Subject: Gear-shifting toy car kit for schools

Hello,

We sell technology kits to a large school supplier, who reopens our prices every spring. We need a small battery car that pupils of ten and over build themselves. It must have three speeds, chosen by hand, with the gears in plain view. We expect 10,000 kits a year. The kit, without cells, must cost us no more than €5 ex works, with tooling spread over three years.

The slow speed must stay under 0.1 m/s, so that pupils can count turns. The middle one should give 0.3 to 0.6 m/s, and the fast one at least 2 m/s on a smooth floor. In the slow and middle speeds the car must climb a painted board at 1 in 5. Pupils stop the car to change speed. That may take no more than 2 N of finger force, and the chosen speed must stay in.

Our lesson sheets assume 4.5 V and about 2.2 W when running. One set of ordinary alkaline cells must last 2 hours, and pupils change them without tools.

Finished cars go into tray compartments 200 mm long, 120 mm wide and 90 mm high, whatever position the controls are left in. Cars get driven off desks, so keep it under 220 g ready to run. Pupils will also hold a wheel still for ten seconds, at any speed, and nothing may break.

Our other kits use 2 mm shafts and rows of holes 5 mm apart. Pupils must be able to build those parts onto this car.

It is used indoors, in dry classrooms. Schools have screwdrivers, a vice and soldering irons. The kit must pass EN 71-1 and EN 62115 for this age group.

Please send us a proposal.

Kind regards,
Purchasing, school kits

# The design

**What the three speeds ask of the drive**

I take 44 mm wheels, which roll 138 mm a turn. A small size 130 brushed motor on 4.5 V runs at about 9,000 rpm under load. The middle speed then needs roughly 35 to 69:1, the slow one over 207:1, and the fast one under 10:1.

On the 1 in 5 board a 220 g car needs 0.22 × 9.81 × 0.196 = 0.42 N. That is 0.42 × 0.022 = 0.009 N m at the axles, before rolling losses.

**Three speeds from one chain of gears**

| Option | Result |
|---|---|
| Three separate gear pairs | Fast to slow is at least 20:1, so neighbouring speeds differ by 4.5:1. That takes 10 and 45 teeth, a different middle pair, and a reduction of several stages besides. Each gear shape is another mould |
| One chain of equal stages, tapped at three places | Four stages of 2.8 are needed for the middle speed anyway. The wheel after the second stage already gives the fast speed, and two more of the same gears give the slow one |

The chain wins on cost: five of its gears are one moulding. Each has a 28-tooth wheel and a 10-tooth pinion, module 0.5. They zigzag between two shafts 9.7 mm apart, so the three wheels on the second shaft differ in speed by 2.8² = 7.84. A 16-tooth sliding gear picks one of them. It drives the axle's 22-tooth gear through a 10-tooth idler.

With about 0.87 efficiency per mesh and 3.6 mN m motor stall torque:

| Gear | Ratio | Speed at 9,000 rpm | Axle torque at motor stall |
|---|---|---|---|
| Top | 2.8² × 22/28 = 6.2 | 3.4 m/s | 0.011 N m |
| Second | 2.8⁴ × 22/28 = 48 | 0.43 m/s | 0.064 N m |
| Low | 2.8⁶ × 22/28 = 379 | 0.055 m/s | about 0.39 N m |

Second gear gives 0.0009 × 48.3 × 0.37 = 0.016 N m in normal running, against the ramp's 0.009. Top gear has almost nothing to spare there even at stall, which is a useful lesson.

**Getting grip on a painted board**

Hard plastic wheels on paint may have a friction of only 0.3. The cells lie at the end away from the gearbox, so the geared axle carries less than half the weight. It could push with less than 0.3 × 0.5 × 2.16 = 0.32 N, and 0.42 N is needed. Both axles must therefore drive.

A shaft along the car would need two more pairs of angled gears. Two equal pulleys and a 1.3 mm round belt do it with one moulding and a bought ring. The belt path is 2 × 120 + 2π × 7.4 = 286 mm. A 245 mm ring is stretched 17% on it and needs no tensioner.

**Changing gear without clashing**

The wheels have a 2 mm face and stand 5.6 mm apart, which leaves gaps of 3.6 mm. The sliding gear is 3.4 mm wide, so it passes through neutral and never joins two speeds. Its tooth ends are bevelled.

The idler is 14 mm long. It carries the sliding gear's whole face in low and second gear, and 2.6 mm of it in top, where the torque is least.

A lever 44 mm long moves the shift shaft along. Pushed at the knob, the shaft tips in its two holes, which span 35 mm over the plates. It would stick at a friction of 35 / (2 × 44) = 0.40. Greased, it has about 0.15.

A comb with three slots holds the lever sideways, and a 30 mm block magnet holds the steel lever down in any of them. A moulded spring catch would need its own tool.

**When a pupil holds the wheels**

At a friction of 0.6 and the estimated 190 g, the wheels spin at 0.19 × 9.81 × 0.6 × 0.022 = 0.025 N m. Low gear could give far more if they are held, so something must slip before the teeth break.

The axle gear grips its shaft only on 1.5 mm, inside a thin collar. At 28 to 40 MPa and a friction of 0.2 to 0.3 it slips between 0.05 and 0.11 N m. At the upper figure the teeth carry 0.11 / 0.0055 = 20 N. I estimate 53 MPa in them against acetal's 65, still to be tested. Losses raise the load further back, to 20 / 0.87³ = 30 N where a pinion drives the low wheel's 2 mm face. The pinion's teeth have the same shape as the idler's, but bear on 2 mm instead of 3, so the same estimate gives 53 × 30 / 20 × 3 / 2 = 119 MPa. That is too much: the axle gear's seat must grip less, and slip below 0.11 × 65 / 119 = 0.06 N m.

**A frame that takes the other kits' parts**

One moulded tub would need a large tool. I use two identical rails from one mould, joined by a flat deck. The deck, gearbox plates and gear gate are die-cut from one 1.5 mm sheet, on cheap steel-rule dies. This choice serves the price.

Each rail is 150 mm long, with 29 holes at 5 mm pitch along the top and sides. The axles stand 120 mm apart. The second one runs in both rails, the drive axle in the belt-side gearbox plate and the far rail.

The motor's pinion meets a crown gear, whose depth of mesh must be right. The gear stacks lie against the belt-side plate. A tab on that plate fits a 1.65 mm notch in the deck, and two pegs set the motor clamp on the deck.

**Pieces, materials and processes**

| Pieces | Material | Process | What it asks of the shape |
|---|---|---|---|
| Rails, motor clamp | ABS | injection moulding | draft; slides with pins for the rail's side holes |
| Deck, two side plates, gate | ABS sheet | steel-rule die | flat; bearing holes reamed, peg holes drilled |
| Gears, pulleys | acetal | injection moulding | long teeth drafted beyond 8 mm; split jaws for the belt groove |
| Wheels | polypropylene | injection moulding | parted at mid-width, 2° draft |
| Sleeves, lever tees | HDPE | injection moulding | a soft press fit on plain wire |
| Shafts and axles | steel C45, nickel | cut from 2 mm wire | 0.3 mm chamfers, no grooves |
| Spacer tube | stainless steel 304 | sawn, tumbled | plain |

Smooth shafts need no turning. Sleeves pressed on them take the end thrust.

**Cells and wiring**

Running takes 0.5 A, so 2 hours use 1 Ah. Three AAA cells hold about that and leave no margin. Three C cells weigh about 200 g. Three AA cells hold 2 Ah and weigh 69 g.

They sit in a bought holder with switch, fuse and leads, taped to the deck. The two 1.3 mm leads leave by a keyhole and are soldered to the motor. Motor, belt, magnet, nylon spacers and screws are bought too.

Without a fuse, a stalled motor would draw 1.6 A until someone switched it off. The holder therefore comes with a resettable one, a chip of 5 × 5 × 0.5 mm soldered between the plus contact and the red lead. It carries 0.5 A and trips from 1 A. Half-used cells of 1.2 V each still drive up to 1.6 × 3.6 / 4.5 = 1.3 A through a stalled motor, less what their own resistance and the fuse's take away.

**Building and service**

1. Press the two standing shafts into the belt-side plate, and screw the plate to its rail.
2. Stack the free gears, then add the drive axle, idler and shift shaft.
3. Close the gearbox. Countersinks in the second plate catch the shaft ends.
4. Add the outer sleeves, the lever's hub and the second rail.
5. Fit motor, clamp and posts to the deck, slide it onto the tab and screw it down.
6. Add gate, magnet and lever, then the second axle, pulleys, belt and wheels.
7. Load the holder, tape it down and solder the leads.

The kit must include a depth tube and a shim, to set the sleeves and gears along their smooth shafts, and grease for the shift shaft's two holes.

To change cells, push the case 2.9 mm sideways and lift it off.

**Check against the brief**

| Target | Verdict |
|---|---|
| Slow under 0.1 m/s | Met: 0.055, and 0.073 with the motor unloaded at 12,000 rpm |
| Middle 0.3 to 0.6 m/s | Met at 4.5 V: 0.43, and 0.57 unloaded |
| Fast at least 2 m/s | To be tested: 3.4 by ratio, about 3 expected |
| Climb 1 in 5, slow and middle | Torque is enough; grip to be tested |
| Shift at 2 N, stays in | Missed for now: about 1 N expected with the magnet, but that can't stay, and the force of the spring that replaces it is still to be worked out |
| 4.5 V, about 2.2 W | 4.5 × 0.5 = 2.25 W; to be measured |
| 2 hours on one set | To be tested: 1 Ah of 2 Ah, and the fuse must not trip in normal running |
| Cells changed without tools | Met; the push, about 15 N, to be tested |
| 200 × 120 × 90 mm | Met: at most 180 long, with the lever level; 103 wide; at most 77 high, with it upright |
| Under 220 g | About 190 g estimated, without the gear cover; to be weighed with it. Falls from a desk are to be tested |
| Wheel held for ten seconds | Missed: in low gear the teeth would bear about 119 MPa against 65, so the axle gear's seat must slip below 0.06 N m; then to be tested |
| 2 mm shafts, 5 mm pitch | Met, with 2.1 mm holes, where the deck, the gearbox plate, the axles, the wheels and the screws leave the holes free |
| School tools | Met once the kit includes the depth tube and shim for setting the sleeves and gears, and the shift shaft's grease |
| EN 71-1, EN 62115 | Missed: the magnet is only taped on, is a small part and is far stronger than EN 71-1 normally allows for one, and the gears have no cover yet. The rest is to be tested; axles end flush with the hubs |
| €5 a kit | Not costed: piece prices, and tooling over 3 × 10,000 kits, must be added up before release. Die-cut sheet, repeated mouldings, plain wire and the bought holder serve it; the fuse, lever spring, gear cover and assembly aids add to it |

Weak spots; the first two must be cured and the third worked out, the last I accept:

- Whether and how fast the fuse trips at a stall, on fresh and on half-used cells, has to be tested. With 0.8 Ω in cells and fuse, half-used cells drive only 3.6 / (4.5 / 1.6 + 0.8) = 1.0 A, and it may not trip. Until then a stalled car must be switched off. Running takes all of the 0.5 A that the fuse carries, and it carries less when warm, so 2 hours' running in a warm room has to be tested too. With no margin at either end, another fuse must be chosen, and the motor shown to bear any stall that doesn't trip it, here 1.0² × 2.8 = 2.8 W.
- The magnet is small and strong, and the gears are open. As they are, neither may go to schools. A bought tension spring must pull the lever into its slots instead of the magnet, with a force worked out for the 2 N; whether it bears the lever's full swing, forward onto the drive axle, has to be checked. A clear cover, folded round the top, ends and underside of the gearbox, must keep fingers out of the gears, at the cost of a further die. The black lead, which now dips in between the plates, must pass outside it.
- Neutral has only 0.1 mm on each side of the sliding gear. The tolerances on the gears' widths must be set against that; if they use it up, the sliding gear must be narrower.
- The belt slips at about 0.010 N m, which limits the second axle's share to 0.010 / 0.022 = 0.45 N. The whole climb takes 0.42 N.

Open points, not yet in the model that follows:

- Lever spring, and gear cover with the black lead's new path: these hold up its release.
- Another fuse, and a weaker grip in the axle gear's seat, which hold it up too.
- Depth tube, shim and grease, as pieces of the kit.

design.py (build123d, millimetres) builds the pieces and their assembly, and ends with product, the parts list, where each made piece names the folder of its shop programs. Part 1 of 2:

FILE: design.py
"""Three-speed gear shifting toy car: a kit with an open sliding-mesh gearbox and belt-coupled axles."""

import math

from build123d import *


UP = (Align.CENTER, Align.CENTER, Align.MIN)
DOWN = (Align.CENTER, Align.CENTER, Align.MAX)

# Shafts and fits
SHAFT_D = 2
TIGHT_BORE = 1.9
LIGHT_BORE = 1.94  # in the thin acetal hubs of pinions and pulleys, which a tighter seat would split
GUIDE_BORE = 2.05  # beside the seat, in hubs that grip on part of their length
FREE_BORE = 2.1
BORE_TOLERANCE = 0.035
WIRE_TOLERANCE = 0.025  # drawn to h9
PLATING = (0.005, 0.007)  # nickel, least and most
LEAD_IN = 0.3
END_PLAY = 0.1
AXLE_PLAY = 0.25
SHORT_SHAFT_L = 40
SHIFT_SHAFT_L = 60
AXLE_L = 103
SLEEVE_D = 5.2
SLEEVE_L = 2.5
TUBE_D, TUBE_WALL, TUBE_L = 3, 0.4, 6.5

# Mouldings
DRAFT = 0.6
SHUT_OFF = 3  # lean of an opening's edge where cavity and core meet
EDGE_R = 0.3
INSIDE_R = 0.5

# Wheels and belt
WHEEL_D = 44
WHEEL_W = 4.3
WHEEL_RIM = 4.8
WHEEL_DRAFT = 2
WHEEL_HUB_D = 6.2
WHEEL_HUB_PROUD = 1
SPOKES = 6
SPOKE_TURNS = (20, 36, 8, 46)
SPOKE_T = 2.6
SPOKE_WIDTHS = ((2.2, 3.9), (9, 3.9), (18, 6.2))  # radius, width
WHEELBASE = 120
AXLE_X = WHEELBASE / 2
AXLE_Z = WHEEL_D / 2
AXLE_Y0 = -53.8  # end on the belt side
PULLEY_D = 16.8
PULLEY_W = 4.4
PULLEY_FLANGE = 0.9
PULLEY_WEB = 1.8
PULLEY_DISH = (6, 7.1)  # radius at the web and at the face
PULLEY_HUB_D = 4.8
GROOVE_FLANK = 22  # degrees
GROOVE_PLAY = 0.05
BELT_D = 1.3
BELT_R = 7.4
BELT_Y = -45.5

# Rails
RAIL_L = 150
RAIL_W = 10
RAIL_Y = 33.5
RAIL_WALL = 1.8
RAIL_ROOF = 2.2
RAIL_HOLES = 29
RAIL_BEARING = 2.3  # the side holes that the axles run in
HOLE_PITCH = 5
RAIL_CELLS = (17.5, 20, 20, 20, 20, 20, 20, 12.5)  # from rib to rib
RAIL_RIB = 1.2
RAIL_END = 1.4
RAIL_WEB = 4.8  # round each hole that takes a screw
WEB_HOLE = 2.15  # at half height: its pin is tapered, and thicker than the side pins that shut on it
RAIL_TOP = AXLE_Z + RAIL_W / 2
RAIL_BOTTOM = AXLE_Z - RAIL_W / 2
RAIL_INNER = RAIL_Y - RAIL_W / 2
RAIL_OUTER = RAIL_Y + RAIL_W / 2

# Screws and spacers
TAPPING_D = 2.6
TAPPING_L = 7
LONG_TAPPING_L = 10
TAPPING_HEAD = (4.5, 1.5)
TAPPING_POINT = (1.2, 1.2)  # length, end diameter
TAPPING_CLEAR = 3
M3 = 3
M3_L = 8
M3_HEAD = (5.5, 2)  # JIS B1111 pan head
M3_POINT = (0.35, 2.3)
M3_CLEAR = 3.1  # close, since these screws set the side plates to each other and the gate to the deck
HEX_AF = 5.5
HEX_THREAD = 8  # the posts are tapped through
SPACER_L = 32
POST_L = 15

# Deck
SHEET = 1.5
CORNER = 2
DECK_X0, DECK_X1 = -52.5, 22.5
DECK_TOP = RAIL_TOP + SHEET
DECK_SCREWS = [(x, y) for x in (-45, 15) for y in (-RAIL_Y, RAIL_Y)]
TAB = (3, 5)  # length and height: on the belt-side plate, it keys the deck, and so the motor, to the gearbox
TAB_PLAY = 0.15

# Motor, size 130, and its clamp
MOTOR_D = 20.1
MOTOR_FLATS = 15.1
MOTOR_L = 25
MOTOR_CAP = 3.6
MOTOR_BOSS = (6.1, 1.6)
MOTOR_SHAFT_L = 9
MOTOR_TAB = (1.8, 0.3, 3.2)
MOTOR_TAB_PITCH = 10
BRUSH_HOUSING = (8.6, 1.4, 1.5)  # on the end cap, between the tabs: width, height, radius of its rear corners
MOTOR_EDGE_R = 0.6
MOTOR_BUSH = 2.04
MOTOR_RPM = 9000  # under load
MOTOR_TORQUE = (0.0009, 0.0036)  # N m, running and at stall
TRAIN_EFFICIENCY = 0.37  # second gear: seven dry meshes and their plain bearings
MOTOR_X, MOTOR_Y = 17.6, -4.1  # middle of the front face
MOTOR_Z = DECK_TOP + MOTOR_FLATS / 2
CLAMP_X0, CLAMP_X1 = -9, 18.8  # its ends, along the car
CLAMP_W = 24.6
CLAMP_ROOF = 1.5
CLAMP_PLAY = (0.1, 0.05)  # along the motor, and across it at its axis
CLAMP_FRONT_GAP = 18
CLAMP_REAR_GAP = 11
CLAMP_WINDOWS = (-4.4, 8.2)
CLAMP_WINDOW_L = 5
CLAMP_FOOT_W = 41.4
CLAMP_FOOT_T = 2.5
CLAMP_HOLE_X = [-1 + HOLE_PITCH * k for k in range(4)]
CLAMP_HOLE_Y = 16.4
CLAMP_SCREWS = [(x, MOTOR_Y + y) for x in CLAMP_HOLE_X[1::2] for y in (-CLAMP_HOLE_Y, CLAMP_HOLE_Y)]
PEG_D, PEG_L = 2, 1.4  # two pegs under the clamp set it on the deck
PEG_X, PEG_Y = (-6, 16.5), 11.8
PEG_HOLE = 2.1

# Gears: (teeth, profile shift)
MODULE = 0.5
PRESSURE_ANGLE = 20
THINNING = 0.04  # of each tooth, for backlash
PINION = (10, 0.25)
WHEEL = (28, 0.15)
SLIDER = (16, 0.2)
AXLE_GEAR = (22, 0.15)
SHIFT_STEP = 5.6  # from wheel to wheel, and from slot to slot
SHIFT_TRAVEL = SHIFT_STEP + 0.3  # to each stop, so that no sleeve rubs in an outer slot
GEAR_FACE = 2
DOUBLE_L = SHIFT_STEP
LONG_PINION_L = 10
IDLER_L = 14  # a little longer than the motor's pinion, to carry the whole face of the sliding gear in low gear
PINION_STRAIGHT = 8  # beyond this the teeth have draft, so that one insert forms their whole length
PINION_SEAT_L = 4  # in the middle of the bore
SLIDER_FACE = 3.4  # less than the gap between two wheels: it passes through neutral
SLIDER_BEVEL = (1, 0.35)  # down the tooth, along the tooth
AXLE_GEAR_FACE = 3
# The axle gear grips only at the end of a thin collar, whose wall limits the pressure to between 28 and 40 MPa whatever the fit.
# With the wheels held in low gear this seat slips first: at 0.11 N m the teeth carry 20 N, or 53 MPa against acetal's 65. The wheels spin at 0.025 N m.
COLLAR_D, COLLAR_L = 3.7, 2.5
SEAT_L = 1.5
SEAT_Z = AXLE_GEAR_FACE + COLLAR_L - LEAD_IN - SEAT_L
SEAT_SLIP = (0.05, 0.11)  # N m, least and most, at a friction of 0.2 to 0.3
CROWN_D = 15.2
CROWN_RIM = 1.5
CROWN_DISH = (12.4, 0.3)
CROWN_TOOTH_H = 2.25 * MODULE
CROWN_TOOTH = ((6.5, 0.8, 0.3), (7.6, 1.45, 0.25))  # radius, width at the root and at the tip
CROWN_MESH = 2.7  # from the motor's axis to the crown's pitch plane

# Gearbox: shaft centres (x, z)
STAGE_CENTRES = 9.7
SLIDER_CENTRES = 11.2
SLIDER_DIP = 30  # degrees below the lay shaft
IDLER_CENTRES = 6.75
FINAL_CENTRES = 8.2


def towards(point, length, angle):
    return point[0] + length * math.cos(math.radians(angle)), point[1] + length * math.sin(math.radians(angle))


def bearing(a, b):
    return math.degrees(math.atan2(b[1] - a[1], b[0] - a[0]))


def apex(a, b, from_a, from_b):
    """The point left of the line a-b that keeps both distances."""
    base = math.dist(a, b)
    return towards(a, from_a, bearing(a, b) + math.degrees(math.acos((from_a**2 + base**2 - from_b**2) / (2 * from_a * base))))


CROWN_AT = (31.8, MOTOR_Z)
LAY_AT = towards(CROWN_AT, STAGE_CENTRES, 0)
SHIFT_AT = towards(LAY_AT, SLIDER_CENTRES, -SLIDER_DIP)
DRIVE_AT = (AXLE_X, AXLE_Z)
BELT_AXLE_AT = (-AXLE_X, AXLE_Z)
IDLER_AT = apex(SHIFT_AT, DRIVE_AT, IDLER_CENTRES, FINAL_CENTRES)
STANDING_AT = [CROWN_AT, LAY_AT]  # these two shafts stand still, and all their gears run free
TURNING_AT = [SHIFT_AT, IDLER_AT]

# Gearbox: side plates
PLATE_X0, PLATE_X1 = 22.7, 67.3
PLATE_TOP = 42
PLATE_LUG_R = 3.6
SHAFT_SEAT = 1.97  # in the belt-side plate, for the standing shafts
AXLE_CLEAR = 2.6  # the axle passes the lever-side plate freely: it runs in the belt-side plate and the far rail
SPACERS_AT = [(62.5, 36.8), (30, 14)]
PLATE_SCREWS = [(70, AXLE_Z), (35, AXLE_Z)]
BOX_Y0 = -RAIL_INNER + SHEET  # inner faces of the two plates
BOX_Y1 = BOX_Y0 + SPACER_L

# Gearbox: places across the car; a double gear stands at its wheel's back, with its pinion towards the belt
LOW_Y = BOX_Y0 + DOUBLE_L
SECOND_Y = LOW_Y + SHIFT_STEP
TOP_Y = SECOND_Y + SHIFT_STEP
COUNTER_Y = (SECOND_Y + SLEEVE_L, LOW_Y + SLEEVE_L)  # first and second countergear, on the crown shaft
MESH_Y = SECOND_Y - GEAR_FACE / 2
CROWN_Y = MOTOR_Y - CROWN_MESH + MODULE  # tips of its teeth
CROWN_L = CROWN_Y - COUNTER_Y[0]
IDLER_Y = MESH_Y - SHIFT_TRAVEL - SLIDER_FACE / 2 + END_PLAY  # its end on the belt side
AXLE_GEAR_Y = -19.5
GEAR_SHAFT_Y0 = -33
IDLER_SHAFT_Y0 = -31.2
SHIFT_SHAFT_Y0 = -37.5
TUBE_Y = TOP_Y + 2 * END_PLAY
PINION_GAP = 0.6  # to the motor's boss: room for the pinion's gate mark
MOTOR_PINION_X = MOTOR_X + MOTOR_BOSS[1] + PINION_GAP

# Lever and gate
TEE_D = 5
TEE_W = 4.8
TEE_STEM_D = 4.6
TEE_REACH = 7.4
TEE_FLOOR = 2  # from the cross bore's axis to the rod's end
LEVER_L = SHORT_SHAFT_L + 2 * TEE_FLOOR
LEVER_Y = BOX_Y1 + SHEET + SHIFT_TRAVEL + SLEEVE_L + END_PLAY + TEE_W / 2
GATE_Z = DECK_TOP + POST_L
GATE_X = (-5.4, 19, 32, 39.3)  # end of the arm, both sides of the magnet's pad, tips of the fingers
GATE_ARM_W = 16
GATE_PAD_Y = (6.2, 37.2)
GATE_SLOT = 2.3
GATE_CORNER = 1.5
POST_Y = 22.3
POSTS_AT = [(-0.4, POST_Y), (14.6, POST_Y)]
MAGNET = (10, 30, 3)
MAGNET_EDGE = 0.4
MAGNET_AT = (25, 21.5)
MAGNET_PAD_T = 1
MAGNET_Z = GATE_Z + SHEET + MAGNET_PAD_T
LEVER_REST = (MAGNET_AT[0] + MAGNET[0] / 2 - MAGNET_EDGE, MAGNET_Z + MAGNET[2] - MAGNET_EDGE)
LEVER_ANGLE = bearing(SHIFT_AT, LEVER_REST) - math.degrees(math.asin((SHAFT_D / 2 + MAGNET_EDGE) / math.dist(SHIFT_AT, LEVER_REST)))
LEVER_SWING = LEVER_ANGLE - bearing(SHIFT_AT, DRIVE_AT) - math.degrees(math.asin(SHAFT_D / math.dist(SHIFT_AT, DRIVE_AT)))
LEVER_LIFT = 20

# Battery box, bought complete with contacts, fuse, switch and leads; about the middle of its underside; the bays take IEC R6 (AA) cells
TAPE = (34, 12, 1.5)
TAPE_AT = [(-34, -14), (-34, 14)]
CASE_AT = (-35, 0, DECK_TOP + TAPE[2])
CASE_W, CASE_L, CASE_H = 49, 68.5, 18
CASE_WALL = 1.3
CASE_R = 4.5
CASE_EDGE_R = 0.6
SEAM = 5.5
CEILING = CASE_H - CASE_WALL
CASE_END = CASE_L / 2 - CASE_WALL
CELL_D, CELL_L = 14.3, 50.3  # the three cells, without which it does not run
CELL_PIP = (5.1, 1.2)
CELL_PITCH = 15.7
CELL_Z = CASE_H / 2
RIB_T = 1.3
RIB_Z = 6.5  # lower edge of the ribs that hold the contacts
DIVIDER_Z = 11.5  # the dividers end above the cells' widest part
KEEPER_W = 6
SIDE_KEEPER_X = 22  # from here out to the side wall
BACK_RIB_X = (-19.5, -13.2, -2.5, 2.5, 13.2)
BACK_WALL_W = 6
LEAD_RIB = (19.6, 0.9, 48, 1.3)  # x, thickness, length, height: it keeps the red lead in its corner
LEAD_POST = (19.6, -29.4, 3.2, 5)  # x, y, diameter, height
CONTACT_T = 0.4
CONTACT_GRIP = 0.05
CONTACT_HALF = 7.1
CONTACT_H = 11.6
CONTACT_CORNER = 4
CONTACT_BUTTON = (5, 0.7)
CONTACT_Y = (-24, 30.4)  # faces towards the cells
SPRING_WIRE = 0.5
SPRING_R = (4, 2)
SPRING_TURNS = 4
SPRING_L = CONTACT_Y[1] - CONTACT_Y[0] - CELL_L - CONTACT_BUTTON[1]  # fitted
SPRING_FREE = 8
FUSE = (5, 5, 0.5)  # a resettable chip with a pole on each face, between the plus contact's back and the red lead
FUSE_X = 17  # clear of the ribs that back the contact
# The lid is taped to the deck. To change the cells, push the case towards the lever side, past two detents (about 15 N), and lift it off.
LID_SLIDE = 2.9
CATCH_X = 11.6
CATCH_PLAY = 0.1
NOTCH = (7, 4)  # width and height, in the case's front wall; an ear of the lid fills each
EAR_SHOULDER = 1.2  # reaches in over the loop, and holds the case down
LOOP = (9, 5.1, 1.2)  # behind each notch: width, reach from the wall, thickness
LOOP_BAR = 1.1
LOOP_EYE = 4.6
LOOP_GUSSET = 2.3
TONGUE = (3.6, 0.9)  # width and thickness: it springs over the loop's bar
DETENT = (0.4, 0.2)  # depth behind the bar, length of its crest
DETENT_RAMPS = (40, 30)  # degrees, opening and shutting
LUG = (5.6, 2.5, 1.6)  # width, length, height: two reach from the lid into windows in the case's back wall
LUG_LEAD = 0.4
LID_SCREW_AT = (0, -29.6)  # boss and hole stay empty: the lid is taped down
LID_BOSS_D = 4.2
LID_PILOT = (1.8, 8.8)
LID_HOLE = 2.4
SADDLE_Y = (-17, 22)  # two low ribs across the lid cradle the cells
SADDLE_H = 2.2
BAY_D = 14.5  # the largest IEC R6 cell
LID_PAD = (5.6, 3.2)  # diameter and height, round the hole
LID_COUNTERBORE = (4.2, 1.9)
LEAD_D = 1.3
LEAD_EXIT = (16.4, 14)  # x, z
LEAD_HOLE = 3
LEAD_SLOT = 1.6
LEAD_SLOT_X = 17
GLUE = (11, 2.4, 5)
SWITCH_AT = (-12.3, -29.7, 15.7)  # middle of its plate's top
SWITCH_PLATE = (19, 5.4, 0.5)
SWITCH_BODY = (10.6, 5.4, 4.8)
SWITCH_EARS = 15
SWITCH_PEG_D = 2
SWITCH_PEG_HEAD = (3, 0.6)  # heat-staked over the ears
SWITCH_PAD_D = 3.6
SWITCH_KNOB = (3, 3, 4.6)
SWITCH_WELL = 2
KNOB_FOOT = 4.2  # slides under the switch's plate
KNOB_PLAY = 0.2
KNOB_GROOVES = (4, 0.7, 0.3)  # count, pitch, width and depth
SWITCH_TRAVEL = 3
SWITCH_PIN = (0.5, 1.2, 2.4)


def rise(height, angle=DRAFT):
    return height * math.tan(math.radians(angle))


def tip_radius(gear):
    teeth, shift = gear
    return MODULE * (teeth / 2 + 1 + shift)


def gear_outline(gear, turn=0, inset=0):
    """Involute spur teeth with full round roots, the first one at the angle turn; inset is taken off all round."""
    teeth, shift = gear
    pitch, alpha = MODULE * teeth / 2, math.radians(PRESSURE_ANGLE)
    base, tip = pitch * math.cos(alpha), tip_radius(gear) - inset
    root = tip - 2.25 * MODULE
    thickness = MODULE * (math.pi / 2 + 2 * shift * math.tan(alpha)) - THINNING - 2 * inset / math.cos(alpha)

    def half_angle(radius):
        roll = math.acos(min(base / radius, 1))
        return math.degrees(thickness / (2 * pitch) + math.tan(alpha) - alpha - math.tan(roll) + roll)

    radii = [base + (tip - base) * (k / 4) ** 1.5 for k in range(5)]
    step = 360 / teeth
    with BuildSketch() as outline:
        with BuildLine():
            for k in range(teeth):
                middle = turn + k * step
                for side in (-1, 1):
                    Spline([towards((0, 0), r, middle + side * half_angle(r)) for r in radii])
                ThreePointArc(*[towards((0, 0), tip, middle + side * half_angle(tip)) for side in (-1, 0, 1)])
                ThreePointArc(*[towards((0, 0), r, middle + a) for r, a in ((base, half_angle(base)), (root, step / 2), (base, step - half_angle(base)))])
        make_face()
    return outline.sketch


def shaft_bore(d, z0, z1):
    """A bore with a lead-in at both mouths, to subtract."""
    r = d / 2
    with BuildPart() as bore:
        with BuildSketch(Plane.XZ):
            Polygon((0, z0), (r + LEAD_IN, z0), (r, z0 + LEAD_IN), (r, z1 - LEAD_IN), (r + LEAD_IN, z1), (0, z1), align=None)
        revolve(axis=Axis.Z)
    return bore.part


def seat_bore(d, start, end, length):
    """A bore from z = 0 to length that grips only from start to end, and opens out to guide the shaft on either side, to subtract."""
    r, guide = d / 2, GUIDE_BORE / 2

    def mouth(run):
        wide = guide + rise(run - 2 * LEAD_IN)
        return [(r, 0), (guide, LEAD_IN), (wide, run - LEAD_IN), (wide + LEAD_IN, run)] if run > 2 * LEAD_IN else [(r, 0), (r + LEAD_IN, run)]

    with BuildPart() as bore:
        with BuildSketch(Plane.XZ):
            Polygon((0, 0), *[(x, start - z) for x, z in reversed(mouth(start))], *[(x, end + z) for x, z in mouth(length - end)], (0, length), align=None)
        revolve(axis=Axis.Z)
    return bore.part


def rail_holes():
    return [HOLE_PITCH * (k - RAIL_HOLES // 2) for k in range(RAIL_HOLES)]


def side_hole_d(x):
    return RAIL_BEARING if abs(x) == AXLE_X else FREE_BORE


def rail_webs():
    return sorted({x for x, _ in DECK_SCREWS + PLATE_SCREWS})


def web_holes():
    with BuildPart() as holes:
        with Locations(*[(x, 0, 0) for x in rail_webs()]):
            Cone(WEB_HOLE / 2 - rise(RAIL_W / 2), WEB_HOLE / 2 + rise(RAIL_W / 2), RAIL_W)
    return holes.part


def rail_pockets():
    """The hollows under the rail, between its ribs and the webs that its screws bite in."""
    ribs = [(-RAIL_L / 2 + sum(RAIL_CELLS[:k]), RAIL_RIB) for k in range(1, len(RAIL_CELLS))]
    walls = sorted([(-RAIL_L / 2, 2 * RAIL_END), (RAIL_L / 2, 2 * RAIL_END), *ribs, *[(x, RAIL_WEB) for x in rail_webs()]])
    with BuildPart() as pockets:
        for (left, left_t), (right, right_t) in zip(walls, walls[1:]):
            a, b = left + left_t / 2, right - right_t / 2
            with BuildSketch(Plane.XY.offset(-RAIL_W / 2)):
                with Locations(((a + b) / 2, 0)):
                    RectangleRounded(b - a, RAIL_W - 2 * RAIL_WALL, INSIDE_R)
            extrude(amount=RAIL_W - RAIL_ROOF, taper=DRAFT)
        fillet(pockets.edges().group_by(Axis.Z)[-1], EDGE_R)
    return pockets.part


def make_rail():
    with BuildPart() as rail:
        with BuildSketch(Plane.XZ):
            Trapezoid(RAIL_L, RAIL_W, 90 - DRAFT)
        extrude(amount=RAIL_W / 2, both=True)
        add(rail_pockets(), mode=Mode.SUBTRACT)
        with BuildSketch(Plane.XZ):
            for x in rail_holes():
                with Locations((x, 0)):
                    Circle(side_hole_d(x) / 2)
        extrude(amount=RAIL_W, both=True, mode=Mode.SUBTRACT)
        with Locations(*[(x, 0, 0) for x in rail_holes() if x not in rail_webs()]):
            Cylinder(FREE_BORE / 2, RAIL_W, align=UP, mode=Mode.SUBTRACT)
        add(web_holes(), mode=Mode.SUBTRACT)
    return rail.part


def make_deck():
    with BuildPart() as deck:
        with BuildSketch() as outline:
            with Locations(((DECK_X0 + DECK_X1) / 2, 0)):
                RectangleRounded(DECK_X1 - DECK_X0, 2 * RAIL_OUTER, CORNER)
            with Locations((PLATE_X0, BOX_Y0 - SHEET / 2)):  # notch for the belt-side plate's tab
                RectangleRounded(2 * (TAB[0] + INSIDE_R), SHEET + TAB_PLAY, INSIDE_R, mode=Mode.SUBTRACT)
            fillet([v for v in outline.vertices().group_by(Axis.X)[-1] if abs(v.Y) < RAIL_Y], INSIDE_R)
            with Locations(*DECK_SCREWS, *CLAMP_SCREWS):
                Circle(TAPPING_CLEAR / 2, mode=Mode.SUBTRACT)
            with Locations(*POSTS_AT):
                Circle(M3_CLEAR / 2, mode=Mode.SUBTRACT)
        extrude(amount=SHEET)
        with Locations(*[(x, MOTOR_Y + PEG_Y) for x in PEG_X]):
            Hole(PEG_HOLE / 2)
    return deck.part


def plate_outline(ear):
    """A side plate of the gearbox, with its lug for the lower spacer; the ear lies along the rail."""
    lug_x, lug_z = SPACERS_AT[1]
    end = [(RAIL_L / 2, RAIL_BOTTOM), (RAIL_L / 2, RAIL_TOP), (PLATE_X1, RAIL_TOP)] if ear else [(PLATE_X1, RAIL_BOTTOM)]
    corners = [(lug_x + PLATE_LUG_R, RAIL_BOTTOM), *end, (PLATE_X1, PLATE_TOP), (PLATE_X0, PLATE_TOP),
               (PLATE_X0, RAIL_BOTTOM), (lug_x - PLATE_LUG_R, RAIL_BOTTOM)]
    with BuildSketch() as outline:
        with BuildLine():
            Polyline((lug_x + PLATE_LUG_R, lug_z), *corners, (lug_x - PLATE_LUG_R, lug_z))
            ThreePointArc((lug_x - PLATE_LUG_R, lug_z), (lug_x, lug_z - PLATE_LUG_R), (lug_x + PLATE_LUG_R, lug_z))
        make_face()
        fillet([v for v in outline.vertices() if v.Y > lug_z + 1], GATE_CORNER)
        with Locations(*SPACERS_AT):
            Circle(M3_CLEAR / 2, mode=Mode.SUBTRACT)
    return outline.sketch


def make_belt_side_plate():
    with BuildPart() as plate:
        with BuildSketch() as outline:
            add(plate_outline(ear=True))
            with Locations((PLATE_X0, DECK_TOP - TAB[1] / 2)):
                RectangleRounded(2 * TAB[0], TAB[1], INSIDE_R)
            fillet(outline.vertices().filter_by_position(Axis.X, PLATE_X0 - END_PLAY, PLATE_X0 + END_PLAY).sort_by(Axis.Y)[1:3], INSIDE_R)
        extrude(amount=SHEET)
        with Locations(*STANDING_AT):
            Hole(SHAFT_SEAT / 2)
        with Locations(*TURNING_AT, DRIVE_AT):
            Hole(FREE_BORE / 2)
        with Locations(*PLATE_SCREWS):
            Hole(TAPPING_CLEAR / 2)
    return plate.part


def make_lever_side_plate():
    """Its upper face is the inner one: there, a lead-in catches each shaft as the gearbox is closed."""
    with BuildPart() as plate:
        extrude(plate_outline(ear=False), SHEET, dir=(0, 0, 1))
        with Locations(*[(*at, SHEET) for at in STANDING_AT + TURNING_AT]):
            CounterSinkHole(FREE_BORE / 2, FREE_BORE / 2 + LEAD_IN, counter_sink_angle=90)
        with Locations(DRIVE_AT):
            Hole(AXLE_CLEAR / 2)
    return plate.part


def make_gate():
    tail, pad0, pad1, tips = GATE_X
    near, far = GATE_PAD_Y
    arm0, arm1, comb = POST_Y - GATE_ARM_W / 2, POST_Y + GATE_ARM_W / 2, 2 * LEVER_Y - near
    with BuildPart() as gate:
        with BuildSketch() as outline:
            Polygon((tail, arm0), (pad0, arm0), (pad0, near), (tips, near), (tips, comb), (pad1, comb), (pad1, far), (pad0, far), (pad0, arm1), (tail, arm1), align=None)
            fillet([v for v in outline.vertices() if v.X < tips - 1], GATE_CORNER)
            with Locations(*[(tips, LEVER_Y + k * SHIFT_STEP) for k in (-1, 0, 1)]):
                SlotOverall(2 * (tips - pad1), GATE_SLOT, mode=Mode.SUBTRACT)
            fillet(outline.vertices().group_by(Axis.X)[-1], GATE_CORNER)
            with Locations(*POSTS_AT):
                Circle(M3_CLEAR / 2, mode=Mode.SUBTRACT)
        extrude(amount=SHEET)
    return gate.part


def pocket_width():
    """Under the clamp's roof; the draft opens it to the motor's size at the axis."""
    return MOTOR_D + CLAMP_PLAY[1] - rise(MOTOR_FLATS)


def clamp_room():
    """The motor's pocket, and the gaps between the lips at its two ends."""
    middle = MOTOR_X - MOTOR_L / 2
    with BuildPart() as room:
        with BuildSketch(Plane.XY.offset(MOTOR_FLATS)):
            with Locations((middle, 0)):
                Rectangle(MOTOR_L + CLAMP_PLAY[0], pocket_width())
        extrude(amount=-MOTOR_FLATS, taper=-DRAFT)
        fillet([e for e in room.edges() if 0 < e.center().Z < MOTOR_FLATS - 1], INSIDE_R)
        for end, gap, height in ((CLAMP_X1, CLAMP_FRONT_GAP, MOTOR_FLATS), (CLAMP_X0, CLAMP_REAR_GAP, MOTOR_FLATS + CLAMP_ROOF)):
            with BuildSketch():
                with Locations((end, 0)):
                    Rectangle(2 * CLAMP_WINDOW_L, gap)
            extrude(amount=height, taper=SHUT_OFF)
    return room.part


def make_motor_clamp():
    middle, length, height = (CLAMP_X0 + CLAMP_X1) / 2, CLAMP_X1 - CLAMP_X0, MOTOR_FLATS + CLAMP_ROOF
    with BuildPart() as clamp:
        with BuildSketch():
            with Locations((middle, 0)):
                Rectangle(length, CLAMP_FOOT_W)
        extrude(amount=height, taper=DRAFT)
        with BuildSketch(Plane.YZ) as flanks:
            Polygon((CLAMP_W / 2, CLAMP_FOOT_T), (CLAMP_FOOT_W, CLAMP_FOOT_T), (CLAMP_FOOT_W, height), (CLAMP_W / 2 - rise(height - CLAMP_FOOT_T), height), align=None)
            fillet(flanks.vertices().sort_by_distance((0, 0, 0))[0], INSIDE_R)
            mirror(about=Plane.YZ)
        extrude(amount=length, both=True, mode=Mode.SUBTRACT)
        add(clamp_room(), mode=Mode.SUBTRACT)
        with Locations(*[(x, 0, MOTOR_FLATS) for x in CLAMP_WINDOWS]):
            Box(CLAMP_WINDOW_L, pocket_width(), CLAMP_ROOF, align=UP, mode=Mode.SUBTRACT)
        with Locations(*[(x, y, 0) for x in CLAMP_HOLE_X for y in (-CLAMP_HOLE_Y, CLAMP_HOLE_Y)]):
            Hole(FREE_BORE / 2)
        with Locations(*[(x, PEG_Y, 0) for x in PEG_X]):
            Cylinder(PEG_D / 2, PEG_L, align=DOWN)
        chamfer(clamp.edges().group_by(Axis.Z)[0], LEAD_IN)
    return clamp.part


def make_wheel():
    outer, inner, half, lean = WHEEL_D / 2, WHEEL_D / 2 - WHEEL_RIM, WHEEL_W / 2, rise(WHEEL_W / 2, WHEEL_DRAFT)
    hub, nose = WHEEL_HUB_D / 2, WHEEL_W / 2 + WHEEL_HUB_PROUD
    with BuildPart() as wheel:
        with BuildSketch(Plane.XZ) as section:
            Polygon((inner, 0), (inner + lean, -half), (outer - lean, -half), (outer, 0), (outer - lean, half), (inner + lean, half), align=None)
            fillet([v for v in section.vertices() if abs(v.Y) > 1], EDGE_R)
            Polygon((0, -half), (hub - lean, -half), (hub, 0), (hub - rise(nose, WHEEL_DRAFT), nose), (0, nose), align=None)
        revolve(axis=Axis.Z)
        with BuildSketch(mode=Mode.PRIVATE) as spoke:
            with BuildLine():
                left = ThreePointArc(*[(r, w / 2) for r, w in SPOKE_WIDTHS])
                right = ThreePointArc(*[(r, -w / 2) for r, w in SPOKE_WIDTHS])
                Line(left @ 0, right @ 0)
                Line(left @ 1, right @ 1)
            make_face()
        with BuildSketch():
            with PolarLocations(0, SPOKES):
                add(spoke.sketch)
            Circle(hub)
        extrude(amount=SPOKE_T / 2, both=True)
        add(shaft_bore(TIGHT_BORE, -half, nose), mode=Mode.SUBTRACT)
    return wheel.part


def make_pulley():
    rim, half, web, hub = PULLEY_D / 2, PULLEY_W / 2, PULLEY_WEB / 2, PULLEY_HUB_D / 2
    seat = BELT_D / 2 + GROOVE_PLAY
    floor, mouth = BELT_R - BELT_D / 2, half - PULLEY_FLANGE
    flank = towards((floor + seat, 0), seat, 90 + GROOVE_FLANK)
    with BuildPart() as pulley:
        with BuildSketch(Plane.XZ):
            with BuildLine():
                for side in (-1, 1):
                    Polyline([(r, side * z) for r, z in ((0, half), (hub, half), (hub, web), (PULLEY_DISH[0], web), (PULLEY_DISH[1], half), (rim, half), (rim, mouth), flank)])
                ThreePointArc(flank, (floor, 0), (flank[0], -flank[1]))
                Line((0, -half), (0, half))
            make_face()
        revolve(axis=Axis.Z)
        add(shaft_bore(LIGHT_BORE, -half, half), mode=Mode.SUBTRACT)
    return pulley.part


def make_sleeve():
    with BuildPart() as sleeve:
        Cylinder(SLEEVE_D / 2, SLEEVE_L, align=UP)
        fillet(sleeve.edges().filter_by(GeomType.CIRCLE), EDGE_R)
        add(shaft_bore(TIGHT_BORE, 0, SLEEVE_L), mode=Mode.SUBTRACT)
    return sleeve.part


def make_spacer_tube():
    with BuildPart() as tube:
        with BuildSketch():
            Circle(TUBE_D / 2)
            Circle(TUBE_D / 2 - TUBE_WALL, mode=Mode.SUBTRACT)
        extrude(amount=TUBE_L)
    return tube.part


def make_tee():
    with BuildPart() as tee:
        Cylinder(TEE_D / 2, TEE_W)
        fillet(tee.edges().filter_by(GeomType.CIRCLE), EDGE_R)
        with BuildSketch(Plane.YZ):
            Circle(TEE_STEM_D / 2)
        extrude(amount=TEE_REACH)
        fillet(tee.faces().sort_by(Axis.X)[-1].edges(), EDGE_R)
        add(shaft_bore(FREE_BORE, -TEE_W / 2, TEE_W / 2), mode=Mode.SUBTRACT)
        with Locations(Plane.YZ.offset(TEE_REACH)):
            CounterSinkHole(TIGHT_BORE / 2, TIGHT_BORE / 2 + LEAD_IN, TEE_REACH - TEE_FLOOR, 90)
    return tee.part


def plain_pinion(length):
    with BuildPart() as pinion:
        extrude(gear_outline(PINION), PINION_STRAIGHT, dir=(0, 0, 1))
        for z in (PINION_STRAIGHT, length):
            with BuildSketch(Plane.XY.offset(z)):
                add(gear_outline(PINION, inset=rise(z - PINION_STRAIGHT)))
        loft(ruled=True)
        add(seat_bore(LIGHT_BORE, (length - PINION_SEAT_L) / 2, (length + PINION_SEAT_L) / 2, length), mode=Mode.SUBTRACT)
    return pinion.part


def make_long_pinion():
    return plain_pinion(LONG_PINION_L)


def make_idler_pinion():
    return plain_pinion(IDLER_L)


def make_free_double_gear():
    """A wheel and a pinion in one; a gap of the wheel lies in line with a tooth of the pinion."""
    with BuildPart() as gear:
        extrude(gear_outline(WHEEL, 180 / WHEEL[0]), GEAR_FACE, dir=(0, 0, 1))
        with BuildSketch(Plane.XY.offset(GEAR_FACE)):
            add(gear_outline(PINION))
        extrude(amount=DOUBLE_L - GEAR_FACE)
        add(shaft_bore(FREE_BORE, 0, DOUBLE_L), mode=Mode.SUBTRACT)
    return gear.part


def make_crown_gear():
    """The tips of its teeth lie on z = 0, the pinion points up."""
    back = CROWN_TOOTH_H + CROWN_RIM
    with BuildPart(mode=Mode.PRIVATE) as tooth:
        for radius, root, tip in CROWN_TOOTH:
            with BuildSketch(Plane.YZ.offset(radius)):
                Polygon((-tip / 2, 0), (tip / 2, 0), (root / 2, CROWN_TOOTH_H), (-root / 2, CROWN_TOOTH_H), align=None)
        loft(ruled=True)
        Cylinder(CROWN_D / 2 - 0.05, back, align=UP, mode=Mode.INTERSECT)
    with BuildPart() as crown:
        with Locations((0, 0, CROWN_TOOTH_H)):
            Cylinder(CROWN_D / 2, CROWN_RIM, align=UP)
        with Locations((0, 0, back)):
            Cylinder(CROWN_DISH[0] / 2, CROWN_DISH[1], align=DOWN, mode=Mode.SUBTRACT)
        with PolarLocations(0, WHEEL[0], start_angle=180 / WHEEL[0]):
            add(tooth.part)
        with BuildSketch(Plane.XY.offset(back - CROWN_DISH[1])):
            add(gear_outline(PINION))
        extrude(amount=CROWN_L - back + CROWN_DISH[1])
        add(shaft_bore(FREE_BORE, CROWN_TOOTH_H, CROWN_L), mode=Mode.SUBTRACT)
    return crown.part


def make_sliding_gear():
    half, tip = SLIDER_FACE / 2, tip_radius(SLIDER)
    down, along = SLIDER_BEVEL
    with BuildPart() as gear:
        with BuildSketch(Plane.XY.offset(-half)):
            add(gear_outline(SLIDER))
        extrude(amount=SLIDER_FACE)
        with BuildSketch(Plane.XZ):  # the tooth ends are bevelled, to slide into mesh
            Polygon((tip - down, half), (tip + down, half - 2 * along), (tip + down, half), align=None)
            mirror(about=Plane.XZ)
        revolve(axis=Axis.Z, mode=Mode.SUBTRACT)
        add(shaft_bore(TIGHT_BORE, -half, half), mode=Mode.SUBTRACT)
    return gear.part


def make_axle_gear():
    end = AXLE_GEAR_FACE + COLLAR_L
    with BuildPart() as gear:
        extrude(gear_outline(AXLE_GEAR), AXLE_GEAR_FACE, dir=(0, 0, 1))
        Cylinder(COLLAR_D / 2, end, align=UP)
        fillet(gear.edges().filter_by(GeomType.CIRCLE).filter_by_position(Axis.Z, AXLE_GEAR_FACE, AXLE_GEAR_FACE).filter_by(lambda e: e.is_closed), EDGE_R)
        add(seat_bore(TIGHT_BORE, SEAT_Z, SEAT_Z + SEAT_L, end), mode=Mode.SUBTRACT)
    return gear.part


def shaft(length):
    with BuildPart() as rod:
        Cylinder(SHAFT_D / 2, length, align=UP)
        chamfer(rod.edges().filter_by(GeomType.CIRCLE), LEAD_IN)
    return rod.part


def make_short_shaft():
    return shaft(SHORT_SHAFT_L)


def make_shift_shaft():
    return shaft(SHIFT_SHAFT_L)


def make_axle():
    return shaft(AXLE_L)


def box_section(inset):
    """Across the battery box: widest at the seam, with its four long corners rounded."""
    half = CASE_W / 2 - inset
    side = [(half - rise(SEAM - inset), inset), (half, SEAM), (half - rise(CASE_H - inset - SEAM), CASE_H - inset)]
    with BuildSketch(Plane.XZ) as section:
        Polygon(*side, *[(-x, z) for x, z in reversed(side)], align=None)
        fillet([v for v in section.vertices() if abs(v.Y - SEAM) > 1], CASE_R - inset)
    return section.sketch


def box_shell():
    """Case and lid as one closed shell."""
    with BuildPart() as shell:
        extrude(box_section(0), CASE_L / 2, both=True)
        fillet(shell.edges().filter_by(lambda e: abs(e.center().Y) > CASE_END), CASE_EDGE_R)
        extrude(box_section(CASE_WALL), CASE_END, both=True, mode=Mode.SUBTRACT)
    return shell.part


def lid_share(end):
    """What lies below the seam, from the front to y = end: the back wall belongs to the case."""
    with BuildPart() as share:
        with Locations((0, end, SEAM)):
            Box(2 * CASE_W, 2 * CASE_L, 2 * SEAM, align=(Align.CENTER, Align.MAX, Align.MAX))
    return share.part


def case_loop():
    """Behind a notch, from the front wall's inner face and the seam: a flat loop on two gussets, whose bar the lid's tongue catches."""
    width, reach, thickness = LOOP
    with BuildPart() as loop:
        with BuildSketch(Plane.YZ):
            Polygon((0, 0), (reach, 0), (reach, thickness), (0, thickness + LOOP_GUSSET), align=None)
        extrude(amount=width / 2, both=True)
        with Locations((0, 0, thickness)):
            Box(NOTCH[0], 2 * reach, LOOP_GUSSET, align=UP, mode=Mode.SUBTRACT)
        Box(LOOP_EYE, 2 * (reach - LOOP_BAR), thickness, align=UP, mode=Mode.SUBTRACT)
    return loop.part


def lid_catch():
    """From the same place: the ear that fills the notch, its shoulder, and the springy tongue with its detent."""
    width, thickness = TONGUE
    depth, crest = DETENT
    under, ear = LOOP[2] + CATCH_PLAY, NOTCH[0] - 2 * CATCH_PLAY
    opening, shutting = (1 / math.tan(math.radians(angle)) for angle in DETENT_RAMPS)
    foot = LOOP[1] + depth * opening
    tip = foot + crest + (depth + 2 * CATCH_PLAY) * shutting
    with BuildPart() as catch:
        with Locations((0, 0, under)):
            Box(ear, EAR_SHOULDER, NOTCH[1] - CATCH_PLAY - under, align=(Align.CENTER, Align.MIN, Align.MIN))
        chamfer(catch.faces().sort_by(Axis.Y)[-1].edges(), LUG_LEAD)
        Box(ear, CASE_WALL, NOTCH[1] - CATCH_PLAY, align=(Align.CENTER, Align.MAX, Align.MIN))
        with BuildSketch(Plane.YZ):
            Polygon((0, under), (LOOP[1] - CATCH_PLAY * opening, under), (foot, LOOP[2] - depth), (foot + crest, LOOP[2] - depth),
                    (tip, under + CATCH_PLAY), (tip, under + thickness), (0, under + thickness), align=None)
        extrude(amount=width / 2, both=True)
    return catch.part


def lid_lug():
    """From the lid's floor, and from its tip towards the front."""
    width, length, height = LUG
    with BuildPart() as lug:
        with Locations((0, 0, CATCH_PLAY)):
            Box(width, length, height - CATCH_PLAY, align=(Align.CENTER, Align.MAX, Align.MIN))
        chamfer(lug.faces().sort_by(Axis.Y)[-1].edges(), LUG_LEAD)
        with Locations((0, -CASE_WALL - CATCH_PLAY, 0)):
            Box(width, length - CASE_WALL - CATCH_PLAY, height, align=(Align.CENTER, Align.MAX, Align.MIN))
    return lug.part


def make_battery_case():
    head_d, head_h = SWITCH_PEG_HEAD
    near, far = CONTACT_Y
    dividers = (-CELL_PITCH / 2, CELL_PITCH / 2)
    keepers = (near - CONTACT_GRIP + RIB_T / 2, far + CONTACT_GRIP - RIB_T / 2)
    with BuildPart() as case:
        add(box_shell())
        add(lid_share(CASE_END), mode=Mode.SUBTRACT)
        with BuildSketch(Plane.XY.offset(CEILING)):  # dividers between the cells
            with Locations(*[(x, (near + far) / 2) for x in dividers]):
                Rectangle(RIB_T, far - near - RIB_T)
        extrude(amount=DIVIDER_Z - CEILING, taper=DRAFT)
        with BuildPart():
            with BuildSketch(Plane.XY.offset(CEILING)):  # keepers in front of the contacts, and what backs them
                with Locations(*[(x, y) for x in dividers for y in keepers]):
                    Rectangle(KEEPER_W, RIB_T)
                with Locations(*[(k * CELL_PITCH, near - CONTACT_T - RIB_T / 2) for k in (-1, 0, 1)]):
                    Rectangle(BACK_WALL_W, RIB_T)
                with Locations(*[(x, far + CONTACT_T) for x in BACK_RIB_X]):
                    Rectangle(RIB_T, CASE_END + CASE_WALL / 2 - far - CONTACT_T, align=(Align.CENTER, Align.MIN))
                with Locations((CELL_PITCH / 2, far), (-CELL_PITCH / 2, near)):  # between a bridge and an end contact
                    Rectangle(RIB_T, 2 * RIB_T)
                with Locations(LID_SCREW_AT):
                    Circle(LID_BOSS_D / 2)
                with Locations(*[(side * (SIDE_KEEPER_X + CASE_WALL), y) for side in (-1, 1) for y in keepers]):
                    Rectangle(2 * CASE_WALL, RIB_T)
                with Locations((SIDE_KEEPER_X, far + CONTACT_T)):  # backs the plus contact, and leaves the corner to the red lead
                    Rectangle(2 * CASE_WALL, CASE_END + CASE_WALL / 2 - far - CONTACT_T, align=(Align.MIN, Align.MIN))
            extrude(amount=RIB_Z - CEILING)
            extrude(box_section(CASE_WALL / 2), CASE_L, both=True, mode=Mode.INTERSECT)  # the ribs end within the wall
        with Locations((LEAD_RIB[0], (near + far) / 2, CEILING)):
            Box(*LEAD_RIB[1:], align=DOWN)
        with Locations((*LEAD_POST[:2], CEILING)):
            Cylinder(LEAD_POST[2] / 2, LEAD_POST[3], align=DOWN)
        with Locations((*LID_SCREW_AT, RIB_Z)):
            Cylinder(LID_PILOT[0] / 2, LID_PILOT[1], align=UP, mode=Mode.SUBTRACT)
        with Locations(*[(SWITCH_AT[0] + side * SWITCH_EARS / 2, *SWITCH_AT[1:]) for side in (-1, 1)]):
            Cylinder(SWITCH_PAD_D / 2, CEILING - SWITCH_AT[2], align=UP)
            Cylinder(SWITCH_PEG_D / 2, SWITCH_PLATE[2], align=DOWN)
            with Locations((0, 0, -SWITCH_PLATE[2])):
                Cylinder(head_d / 2, head_h, align=DOWN)
        with Locations((*SWITCH_AT[:2], CEILING)):
            Box(SWITCH_KNOB[0] + SWITCH_TRAVEL + 2 * KNOB_PLAY, SWITCH_KNOB[1] + 2 * KNOB_PLAY, CASE_WALL, align=UP, mode=Mode.SUBTRACT)
        with BuildSketch(Plane.XZ.offset(CASE_L / 2)):  # the front wall's notches, and the keyhole for the leads
            with Locations((-CATCH_X, SEAM), (CATCH_X, SEAM)):
                Rectangle(*NOTCH, align=(Align.CENTER, Align.MIN))
            with Locations(LEAD_EXIT):
                Circle(LEAD_HOLE / 2)
            with Locations((LEAD_SLOT_X, SEAM)):
                Rectangle(LEAD_SLOT, LEAD_EXIT[1] - SEAM, align=(Align.CENTER, Align.MIN))
        extrude(amount=-CASE_WALL, mode=Mode.SUBTRACT)
        with Locations(*[(x, -CASE_END, SEAM) for x in (-CATCH_X, CATCH_X)]):
            add(case_loop())
        with Locations(*[(x, CASE_END, CASE_WALL) for x in (-CATCH_X, CATCH_X)]):
            Box(LUG[0] + 2 * CATCH_PLAY, 2 * CASE_WALL, LUG[2] + CATCH_PLAY, align=UP, mode=Mode.SUBTRACT)
    return case.part


def make_battery_lid():
    with BuildPart() as lid:
        add(box_shell())
        add(lid_share(CASE_END - CATCH_PLAY), mode=Mode.INTERSECT)
        with Locations(*[(x, -CASE_END, SEAM) for x in (-CATCH_X, CATCH_X)]):
            add(lid_catch())
        with Locations(*[(x, CASE_L / 2, CASE_WALL) for x in (-CATCH_X, CATCH_X)]):
            add(lid_lug())
        with BuildSketch(*[Plane.XZ.offset(-y) for y in SADDLE_Y]):
            with Locations((0, CASE_WALL)):
                Rectangle(2 * CELL_PITCH + CELL_D / 2, SADDLE_H, align=(Align.CENTER, Align.MIN))
            with Locations(*[(k * CELL_PITCH, CELL_Z) for k in (-1, 0, 1)]):
                Circle(BAY_D / 2, mode=Mode.SUBTRACT)
        extrude(amount=RIB_T / 2, both=True)
        with Locations(LID_SCREW_AT):
            Cylinder(LID_PAD[0] / 2, LID_PAD[1], align=UP)
            Cylinder(LID_COUNTERBORE[0] / 2, LID_COUNTERBORE[1], align=UP, mode=Mode.SUBTRACT)
            Hole(LID_HOLE / 2)
    return lid.part


def contact(button=None, spring=None):
    """A cell contact: a plate below z = 0, with a button for a plus pole or a conical spring for a minus pole at these x."""
    places = [x for x in (button, spring) if x is not None]
    with BuildPart() as part:
        with BuildSketch() as plate:
            Rectangle(max(places) - min(places) + 2 * CONTACT_HALF, CONTACT_H)
            chamfer(plate.vertices(), CONTACT_CORNER)
        extrude(amount=-CONTACT_T)
        if button is not None:
            with Locations((button, 0)):
                Cone(CONTACT_BUTTON[0] / 2, CONTACT_BUTTON[0] / 2 - CONTACT_BUTTON[1], CONTACT_BUTTON[1], align=UP)
        if spring is not None:
            height = SPRING_L - SPRING_WIRE / 2
            with BuildLine():
                coil = Helix(height / SPRING_TURNS, height, SPRING_R[0], center=(spring, 0, 0), cone_angle=-math.degrees(math.atan2(SPRING_R[0] - SPRING_R[1], height)))
            with BuildSketch(Plane(coil @ 0, z_dir=coil % 0)):
                Circle(SPRING_WIRE / 2)
            sweep(path=coil, is_frenet=True)
    return part.part


def make_bridge_contact():
    return contact(button=-CELL_PITCH / 2, spring=CELL_PITCH / 2)


def make_plus_contact():
    return contact(button=0)


def make_minus_contact():
    return contact(spring=0)


def make_fuse():
    with BuildPart() as fuse:
        Box(*FUSE, align=DOWN)
    return fuse.part


def make_cell():
    with BuildPart() as cell:
        Cylinder(CELL_D / 2, CELL_L - CELL_PIP[1], align=UP)
        fillet(cell.edges().filter_by(GeomType.CIRCLE), 0.5)
        Cylinder(CELL_PIP[0] / 2, CELL_L, align=UP)
    return cell.part


def make_switch_body():
    with BuildPart() as body:
        with BuildSketch():
            RectangleRounded(*SWITCH_PLATE[:2], 0.8)
            with GridLocations(SWITCH_EARS, 0, 2, 1):
                Circle(SWITCH_PEG_D / 2, mode=Mode.SUBTRACT)
        extrude(amount=-SWITCH_PLATE[2])
        Box(*SWITCH_BODY, align=DOWN)
        Box(SWITCH_KNOB[0] + SWITCH_TRAVEL, SWITCH_KNOB[1] + KNOB_PLAY / 2, SWITCH_WELL, align=DOWN, mode=Mode.SUBTRACT)
        with Locations((0, 0, -SWITCH_PLATE[2])):
            Box(SWITCH_KNOB[0] + SWITCH_TRAVEL, KNOB_FOOT + KNOB_PLAY / 2, SWITCH_WELL - SWITCH_PLATE[2], align=DOWN, mode=Mode.SUBTRACT)
        with Locations(*[(k * SWITCH_TRAVEL, 0, -SWITCH_BODY[2]) for k in (-1, 0, 1)]):
            Box(*SWITCH_PIN, align=DOWN)
    return body.part


def make_switch_knob():
    count, pitch, groove = KNOB_GROOVES
    with BuildPart() as knob:
        Box(*SWITCH_KNOB, align=UP)
        Box(*SWITCH_KNOB[:2], SWITCH_WELL - KNOB_PLAY / 4, align=DOWN)
        with Locations((0, 0, -SWITCH_PLATE[2] - KNOB_PLAY / 4)):
            Box(SWITCH_KNOB[0], KNOB_FOOT, SWITCH_WELL - SWITCH_PLATE[2] - KNOB_PLAY / 2, align=DOWN)
        with Locations((0, 0, SWITCH_KNOB[2])):
            with GridLocations(pitch, 0, count, 1):
                Box(groove, SWITCH_KNOB[1], groove, align=DOWN, mode=Mode.SUBTRACT)
    return knob.part


def make_lead_glue():
    """About the keyhole's centre on the front wall's inner face; z points out of the case."""
    top = CEILING - LEAD_EXIT[1]
    with BuildPart() as blob:
        with BuildSketch() as outline:
            with Locations((LEAD_HOLE * 2 / 3 - GLUE[0] / 2, top - GLUE[2] / 2)):
                Rectangle(GLUE[0], GLUE[2])
            fillet(outline.vertices().group_by(Axis.Y)[0], CORNER)
            SlotOverall(2 * LEAD_D + 0.2, LEAD_D + 0.1, mode=Mode.SUBTRACT)
        extrude(amount=-GLUE[1])
    return blob.part


def motor_section():
    with BuildSketch() as section:
        Circle(MOTOR_D / 2)
        Rectangle(MOTOR_D + 1, MOTOR_FLATS, mode=Mode.INTERSECT)
    return section.sketch


def make_motor():
    with BuildPart() as can:
        extrude(motor_section(), MOTOR_L - MOTOR_CAP, dir=(0, 0, -1))
        fillet(can.faces().sort_by(Axis.Z)[-1].edges(), MOTOR_EDGE_R)
        Cylinder(MOTOR_BOSS[0] / 2, MOTOR_BOSS[1], align=UP)
        Cylinder(MOTOR_BUSH / 2, 2 * (MOTOR_L - MOTOR_CAP), mode=Mode.SUBTRACT)
    return can.part


def make_motor_end_cap():
    with BuildPart() as cap:
        extrude(motor_section(), MOTOR_CAP, dir=(0, 0, -1))
        fillet(cap.faces().sort_by(Axis.Z)[0].edges(), MOTOR_EDGE_R)
        with BuildSketch(Plane.XZ.offset(-MOTOR_FLATS / 2)) as housing:
            Rectangle(BRUSH_HOUSING[0], MOTOR_CAP, align=(Align.CENTER, Align.MAX))
            fillet(housing.vertices().group_by(Axis.Y)[0], BRUSH_HOUSING[2])
        extrude(amount=BRUSH_HOUSING[1], both=True)
        Cylinder(MOTOR_BOSS[0] / 2, MOTOR_CAP + MOTOR_BOSS[1], align=DOWN)
        Hole(MOTOR_BUSH / 2)
    return cap.part


def make_motor_shaft():
    with BuildPart() as rod:
        with Locations((0, 0, MOTOR_SHAFT_L)):
            Cylinder(SHAFT_D / 2, MOTOR_SHAFT_L + MOTOR_L + MOTOR_BOSS[1], align=DOWN)
        chamfer(rod.edges().filter_by(GeomType.CIRCLE), 0.2)
    return rod.part

def make_motor_terminal():
    width, thickness, height = MOTOR_TAB
    with BuildPart() as tab:
        with BuildSketch(Plane.XZ) as outline:
            Rectangle(width, height, align=(Align.CENTER, Align.MIN))
            fillet(outline.vertices().group_by(Axis.Y)[-1], MOTOR_EDGE_R)
            with Locations((0, height - width / 2)):
                Circle(0.4, mode=Mode.SUBTRACT)
        extrude(amount=thickness / 2, both=True)
    return tab.part


def make_belt():
    with BuildPart() as belt:
        with BuildLine() as path:
            Line((-AXLE_X, BELT_R), (AXLE_X, BELT_R))
            ThreePointArc((AXLE_X, BELT_R), (AXLE_X + BELT_R, 0), (AXLE_X, -BELT_R))
            Line((AXLE_X, -BELT_R), (-AXLE_X, -BELT_R))
            ThreePointArc((-AXLE_X, -BELT_R), (-AXLE_X - BELT_R, 0), (-AXLE_X, BELT_R))
        with BuildSketch(Plane((-AXLE_X, BELT_R, 0), z_dir=(1, 0, 0))):
            Circle(BELT_D / 2)
        sweep(path=path.wire())
    return belt.part


def make_magnet():
    with BuildPart() as magnet:
        with BuildSketch():
            RectangleRounded(*MAGNET[:2], 2 * MAGNET_EDGE)
        extrude(amount=MAGNET[2])
        fillet(magnet.edges().filter_by(Plane.XY), MAGNET_EDGE)
    return magnet.part


def make_magnet_pad():
    with BuildPart() as pad:
        Box(*MAGNET[:2], MAGNET_PAD_T, align=UP)
    return pad.part


def make_box_tape():
    with BuildPart() as tape:
        Box(*TAPE, align=UP)
    return tape.part


def hexagon_spacer(length):
    with BuildPart() as spacer:
        with BuildSketch():
            RegularPolygon(HEX_AF / 2, 6, major_radius=False, rotation=30)
        extrude(amount=length)
        with Locations((0, 0, 0), (0, 0, length - HEX_THREAD)):
            Cylinder(M3 / 2, HEX_THREAD, align=UP, mode=Mode.SUBTRACT)
    return spacer.part


def make_spacer():
    return hexagon_spacer(SPACER_L)


def make_post():
    return hexagon_spacer(POST_L)


def pan_screw(d, length, head, point):
    """A cross-recessed pan head screw; point is the length and end diameter of its tip."""
    head_d, head_h = head
    with BuildPart() as screw:
        with BuildSketch(Plane.XZ) as section:
            Polygon((0, -length), (point[1] / 2, -length), (d / 2, point[0] - length), (d / 2, 0), (head_d / 2, 0), (head_d / 2, head_h), (0, head_h), align=None)
            fillet(section.vertices().sort_by_distance((head_d, head_h, 0))[0], 0.7 * head_h)
        revolve(axis=Axis.Z)
        with BuildSketch(Plane.XY.offset(head_h)):
            Rectangle(0.55 * head_d, 0.14 * head_d)
            Rectangle(0.14 * head_d, 0.55 * head_d)
        extrude(amount=-0.6 * head_h, taper=10, mode=Mode.SUBTRACT)
    return screw.part


def make_tapping_screw():
    return pan_screw(TAPPING_D, TAPPING_L, TAPPING_HEAD, TAPPING_POINT)


def make_long_tapping_screw():
    return pan_screw(TAPPING_D, LONG_TAPPING_L, TAPPING_HEAD, TAPPING_POINT)


def make_spacer_screw():
    return pan_screw(M3, M3_L, M3_HEAD, M3_POINT)


def beltward(centre, y, turn=0):
    """On a cross axis, with the piece's z towards the belt side; turn is counted from +x towards +z."""
    return Location((centre[0], y, centre[1]), (90, 0, turn))


def leverward(centre, y, turn=0):
    """The same, with the piece's z towards the lever side."""
    return Location((centre[0], y, centre[1]), (-90, 0, -turn))


def underneath(place, z):
    return Location((*place, z), (180, 0, 0))


def in_case(x, y, z, turn=(0, 0, 0)):
    return Location(Vector(CASE_AT) + Vector(x, y, z), turn)


def meshing(centre, gear, turn, mate_centre, mate):
    """The turn at which the mate has a gap where the gear has a tooth."""
    line = bearing(centre, mate_centre)
    return line + 180 - (180 - (line - turn) * gear[0]) / mate[0]


SLIDER_TURN = meshing(LAY_AT, WHEEL, 180 / WHEEL[0], SHIFT_AT, SLIDER)
IDLER_TURN = meshing(SHIFT_AT, SLIDER, SLIDER_TURN, IDLER_AT, PINION)
AXLE_GEAR_TURN = meshing(IDLER_AT, PINION, IDLER_TURN, DRIVE_AT, AXLE_GEAR)
STAGE = WHEEL[0] / PINION[0]
SECOND_GEAR = STAGE**4 * AXLE_GEAR[0] / WHEEL[0]  # 48.3; top gear is 6.2, low gear 379
RUNNING_TORQUE, STALL_TORQUE = (round(torque * SECOND_GEAR * TRAIN_EFFICIENCY, 3) for torque in MOTOR_TORQUE)  # N m at the axle, in second gear
WHEEL_INSET = WHEEL_W / 2 + WHEEL_HUB_PROUD
WHEEL_Y = (AXLE_Y0 + WHEEL_INSET, AXLE_Y0 + AXLE_L - WHEEL_INSET)
TERMINAL_X = MOTOR_X - MOTOR_L + MOTOR_CAP - MOTOR_TAB[0] / 2
TERMINAL_Z = DECK_TOP + MOTOR_FLATS
ALONG_CAR = Plane((0, MOTOR_Y, MOTOR_Z), x_dir=(0, 1, 0), z_dir=(1, 0, 0))


def lead(colour, *points):
    """A lead on the frame through these points, each passed in the direction from the one before to the one after."""
    points = [Vector(p) for p in points]
    legs = [(b - a).normalized() for a, b in zip(points, points[1:])]
    ways = [a + b for a, b in zip([legs[0], *legs], [*legs, legs[-1]])]
    return {"d": LEAD_D, "finish": f"{colour} pvc", "through": [["frame", list(p), list(w.normalized())] for p, w in zip(points, ways)]}


def inside(*points):
    return [Vector(CASE_AT) + Vector(p) for p in points]


def tab_tip(side):
    return TERMINAL_X, MOTOR_Y + side * MOTOR_TAB_PITCH / 2, TERMINAL_Z + MOTOR_TAB[2]


def cross_hinge(name, centre, y):
    return {"name": name, "type": "hinge", "on": "frame", "moves": name, "at": [centre[0], y, centre[1]], "axis": [0, 1, 0]}


def copies(name, *numbers):
    return [f"{name}-{n}" for n in numbers]


def put(names, way, travel):
    return {"put": [names] if isinstance(names, str) else names, "from": way, "travel": travel}


if __name__ == "__main__":
    rail, wheel, pulley, axle, sleeve, tee = make_rail(), make_wheel(), make_pulley(), make_axle(), make_sleeve(), make_tee()
    short_shaft, free_gear = make_short_shaft(), make_free_double_gear()
    tapping_screw, long_screw, spacer_screw = make_tapping_screw(), make_long_tapping_screw(), make_spacer_screw()
    spacer, post = make_spacer(), make_post()
    cell, bridge_contact, terminal, tape = make_cell(), make_bridge_contact(), make_motor_terminal(), make_box_tape()
    lever = beltward(SHIFT_AT, LEVER_Y, LEVER_ANGLE)
    assembly = Compound(children=[
        *[Location((0, y, AXLE_Z)) * rail for y in (-RAIL_Y, RAIL_Y)],  # Rail
        Location((0, 0, RAIL_TOP)) * make_deck(),  # Deck-1
        beltward((0, 0), BOX_Y0) * make_belt_side_plate(),  # Belt-side plate-1
        beltward((0, 0), BOX_Y1 + SHEET) * make_lever_side_plate(),  # Lever-side plate-1
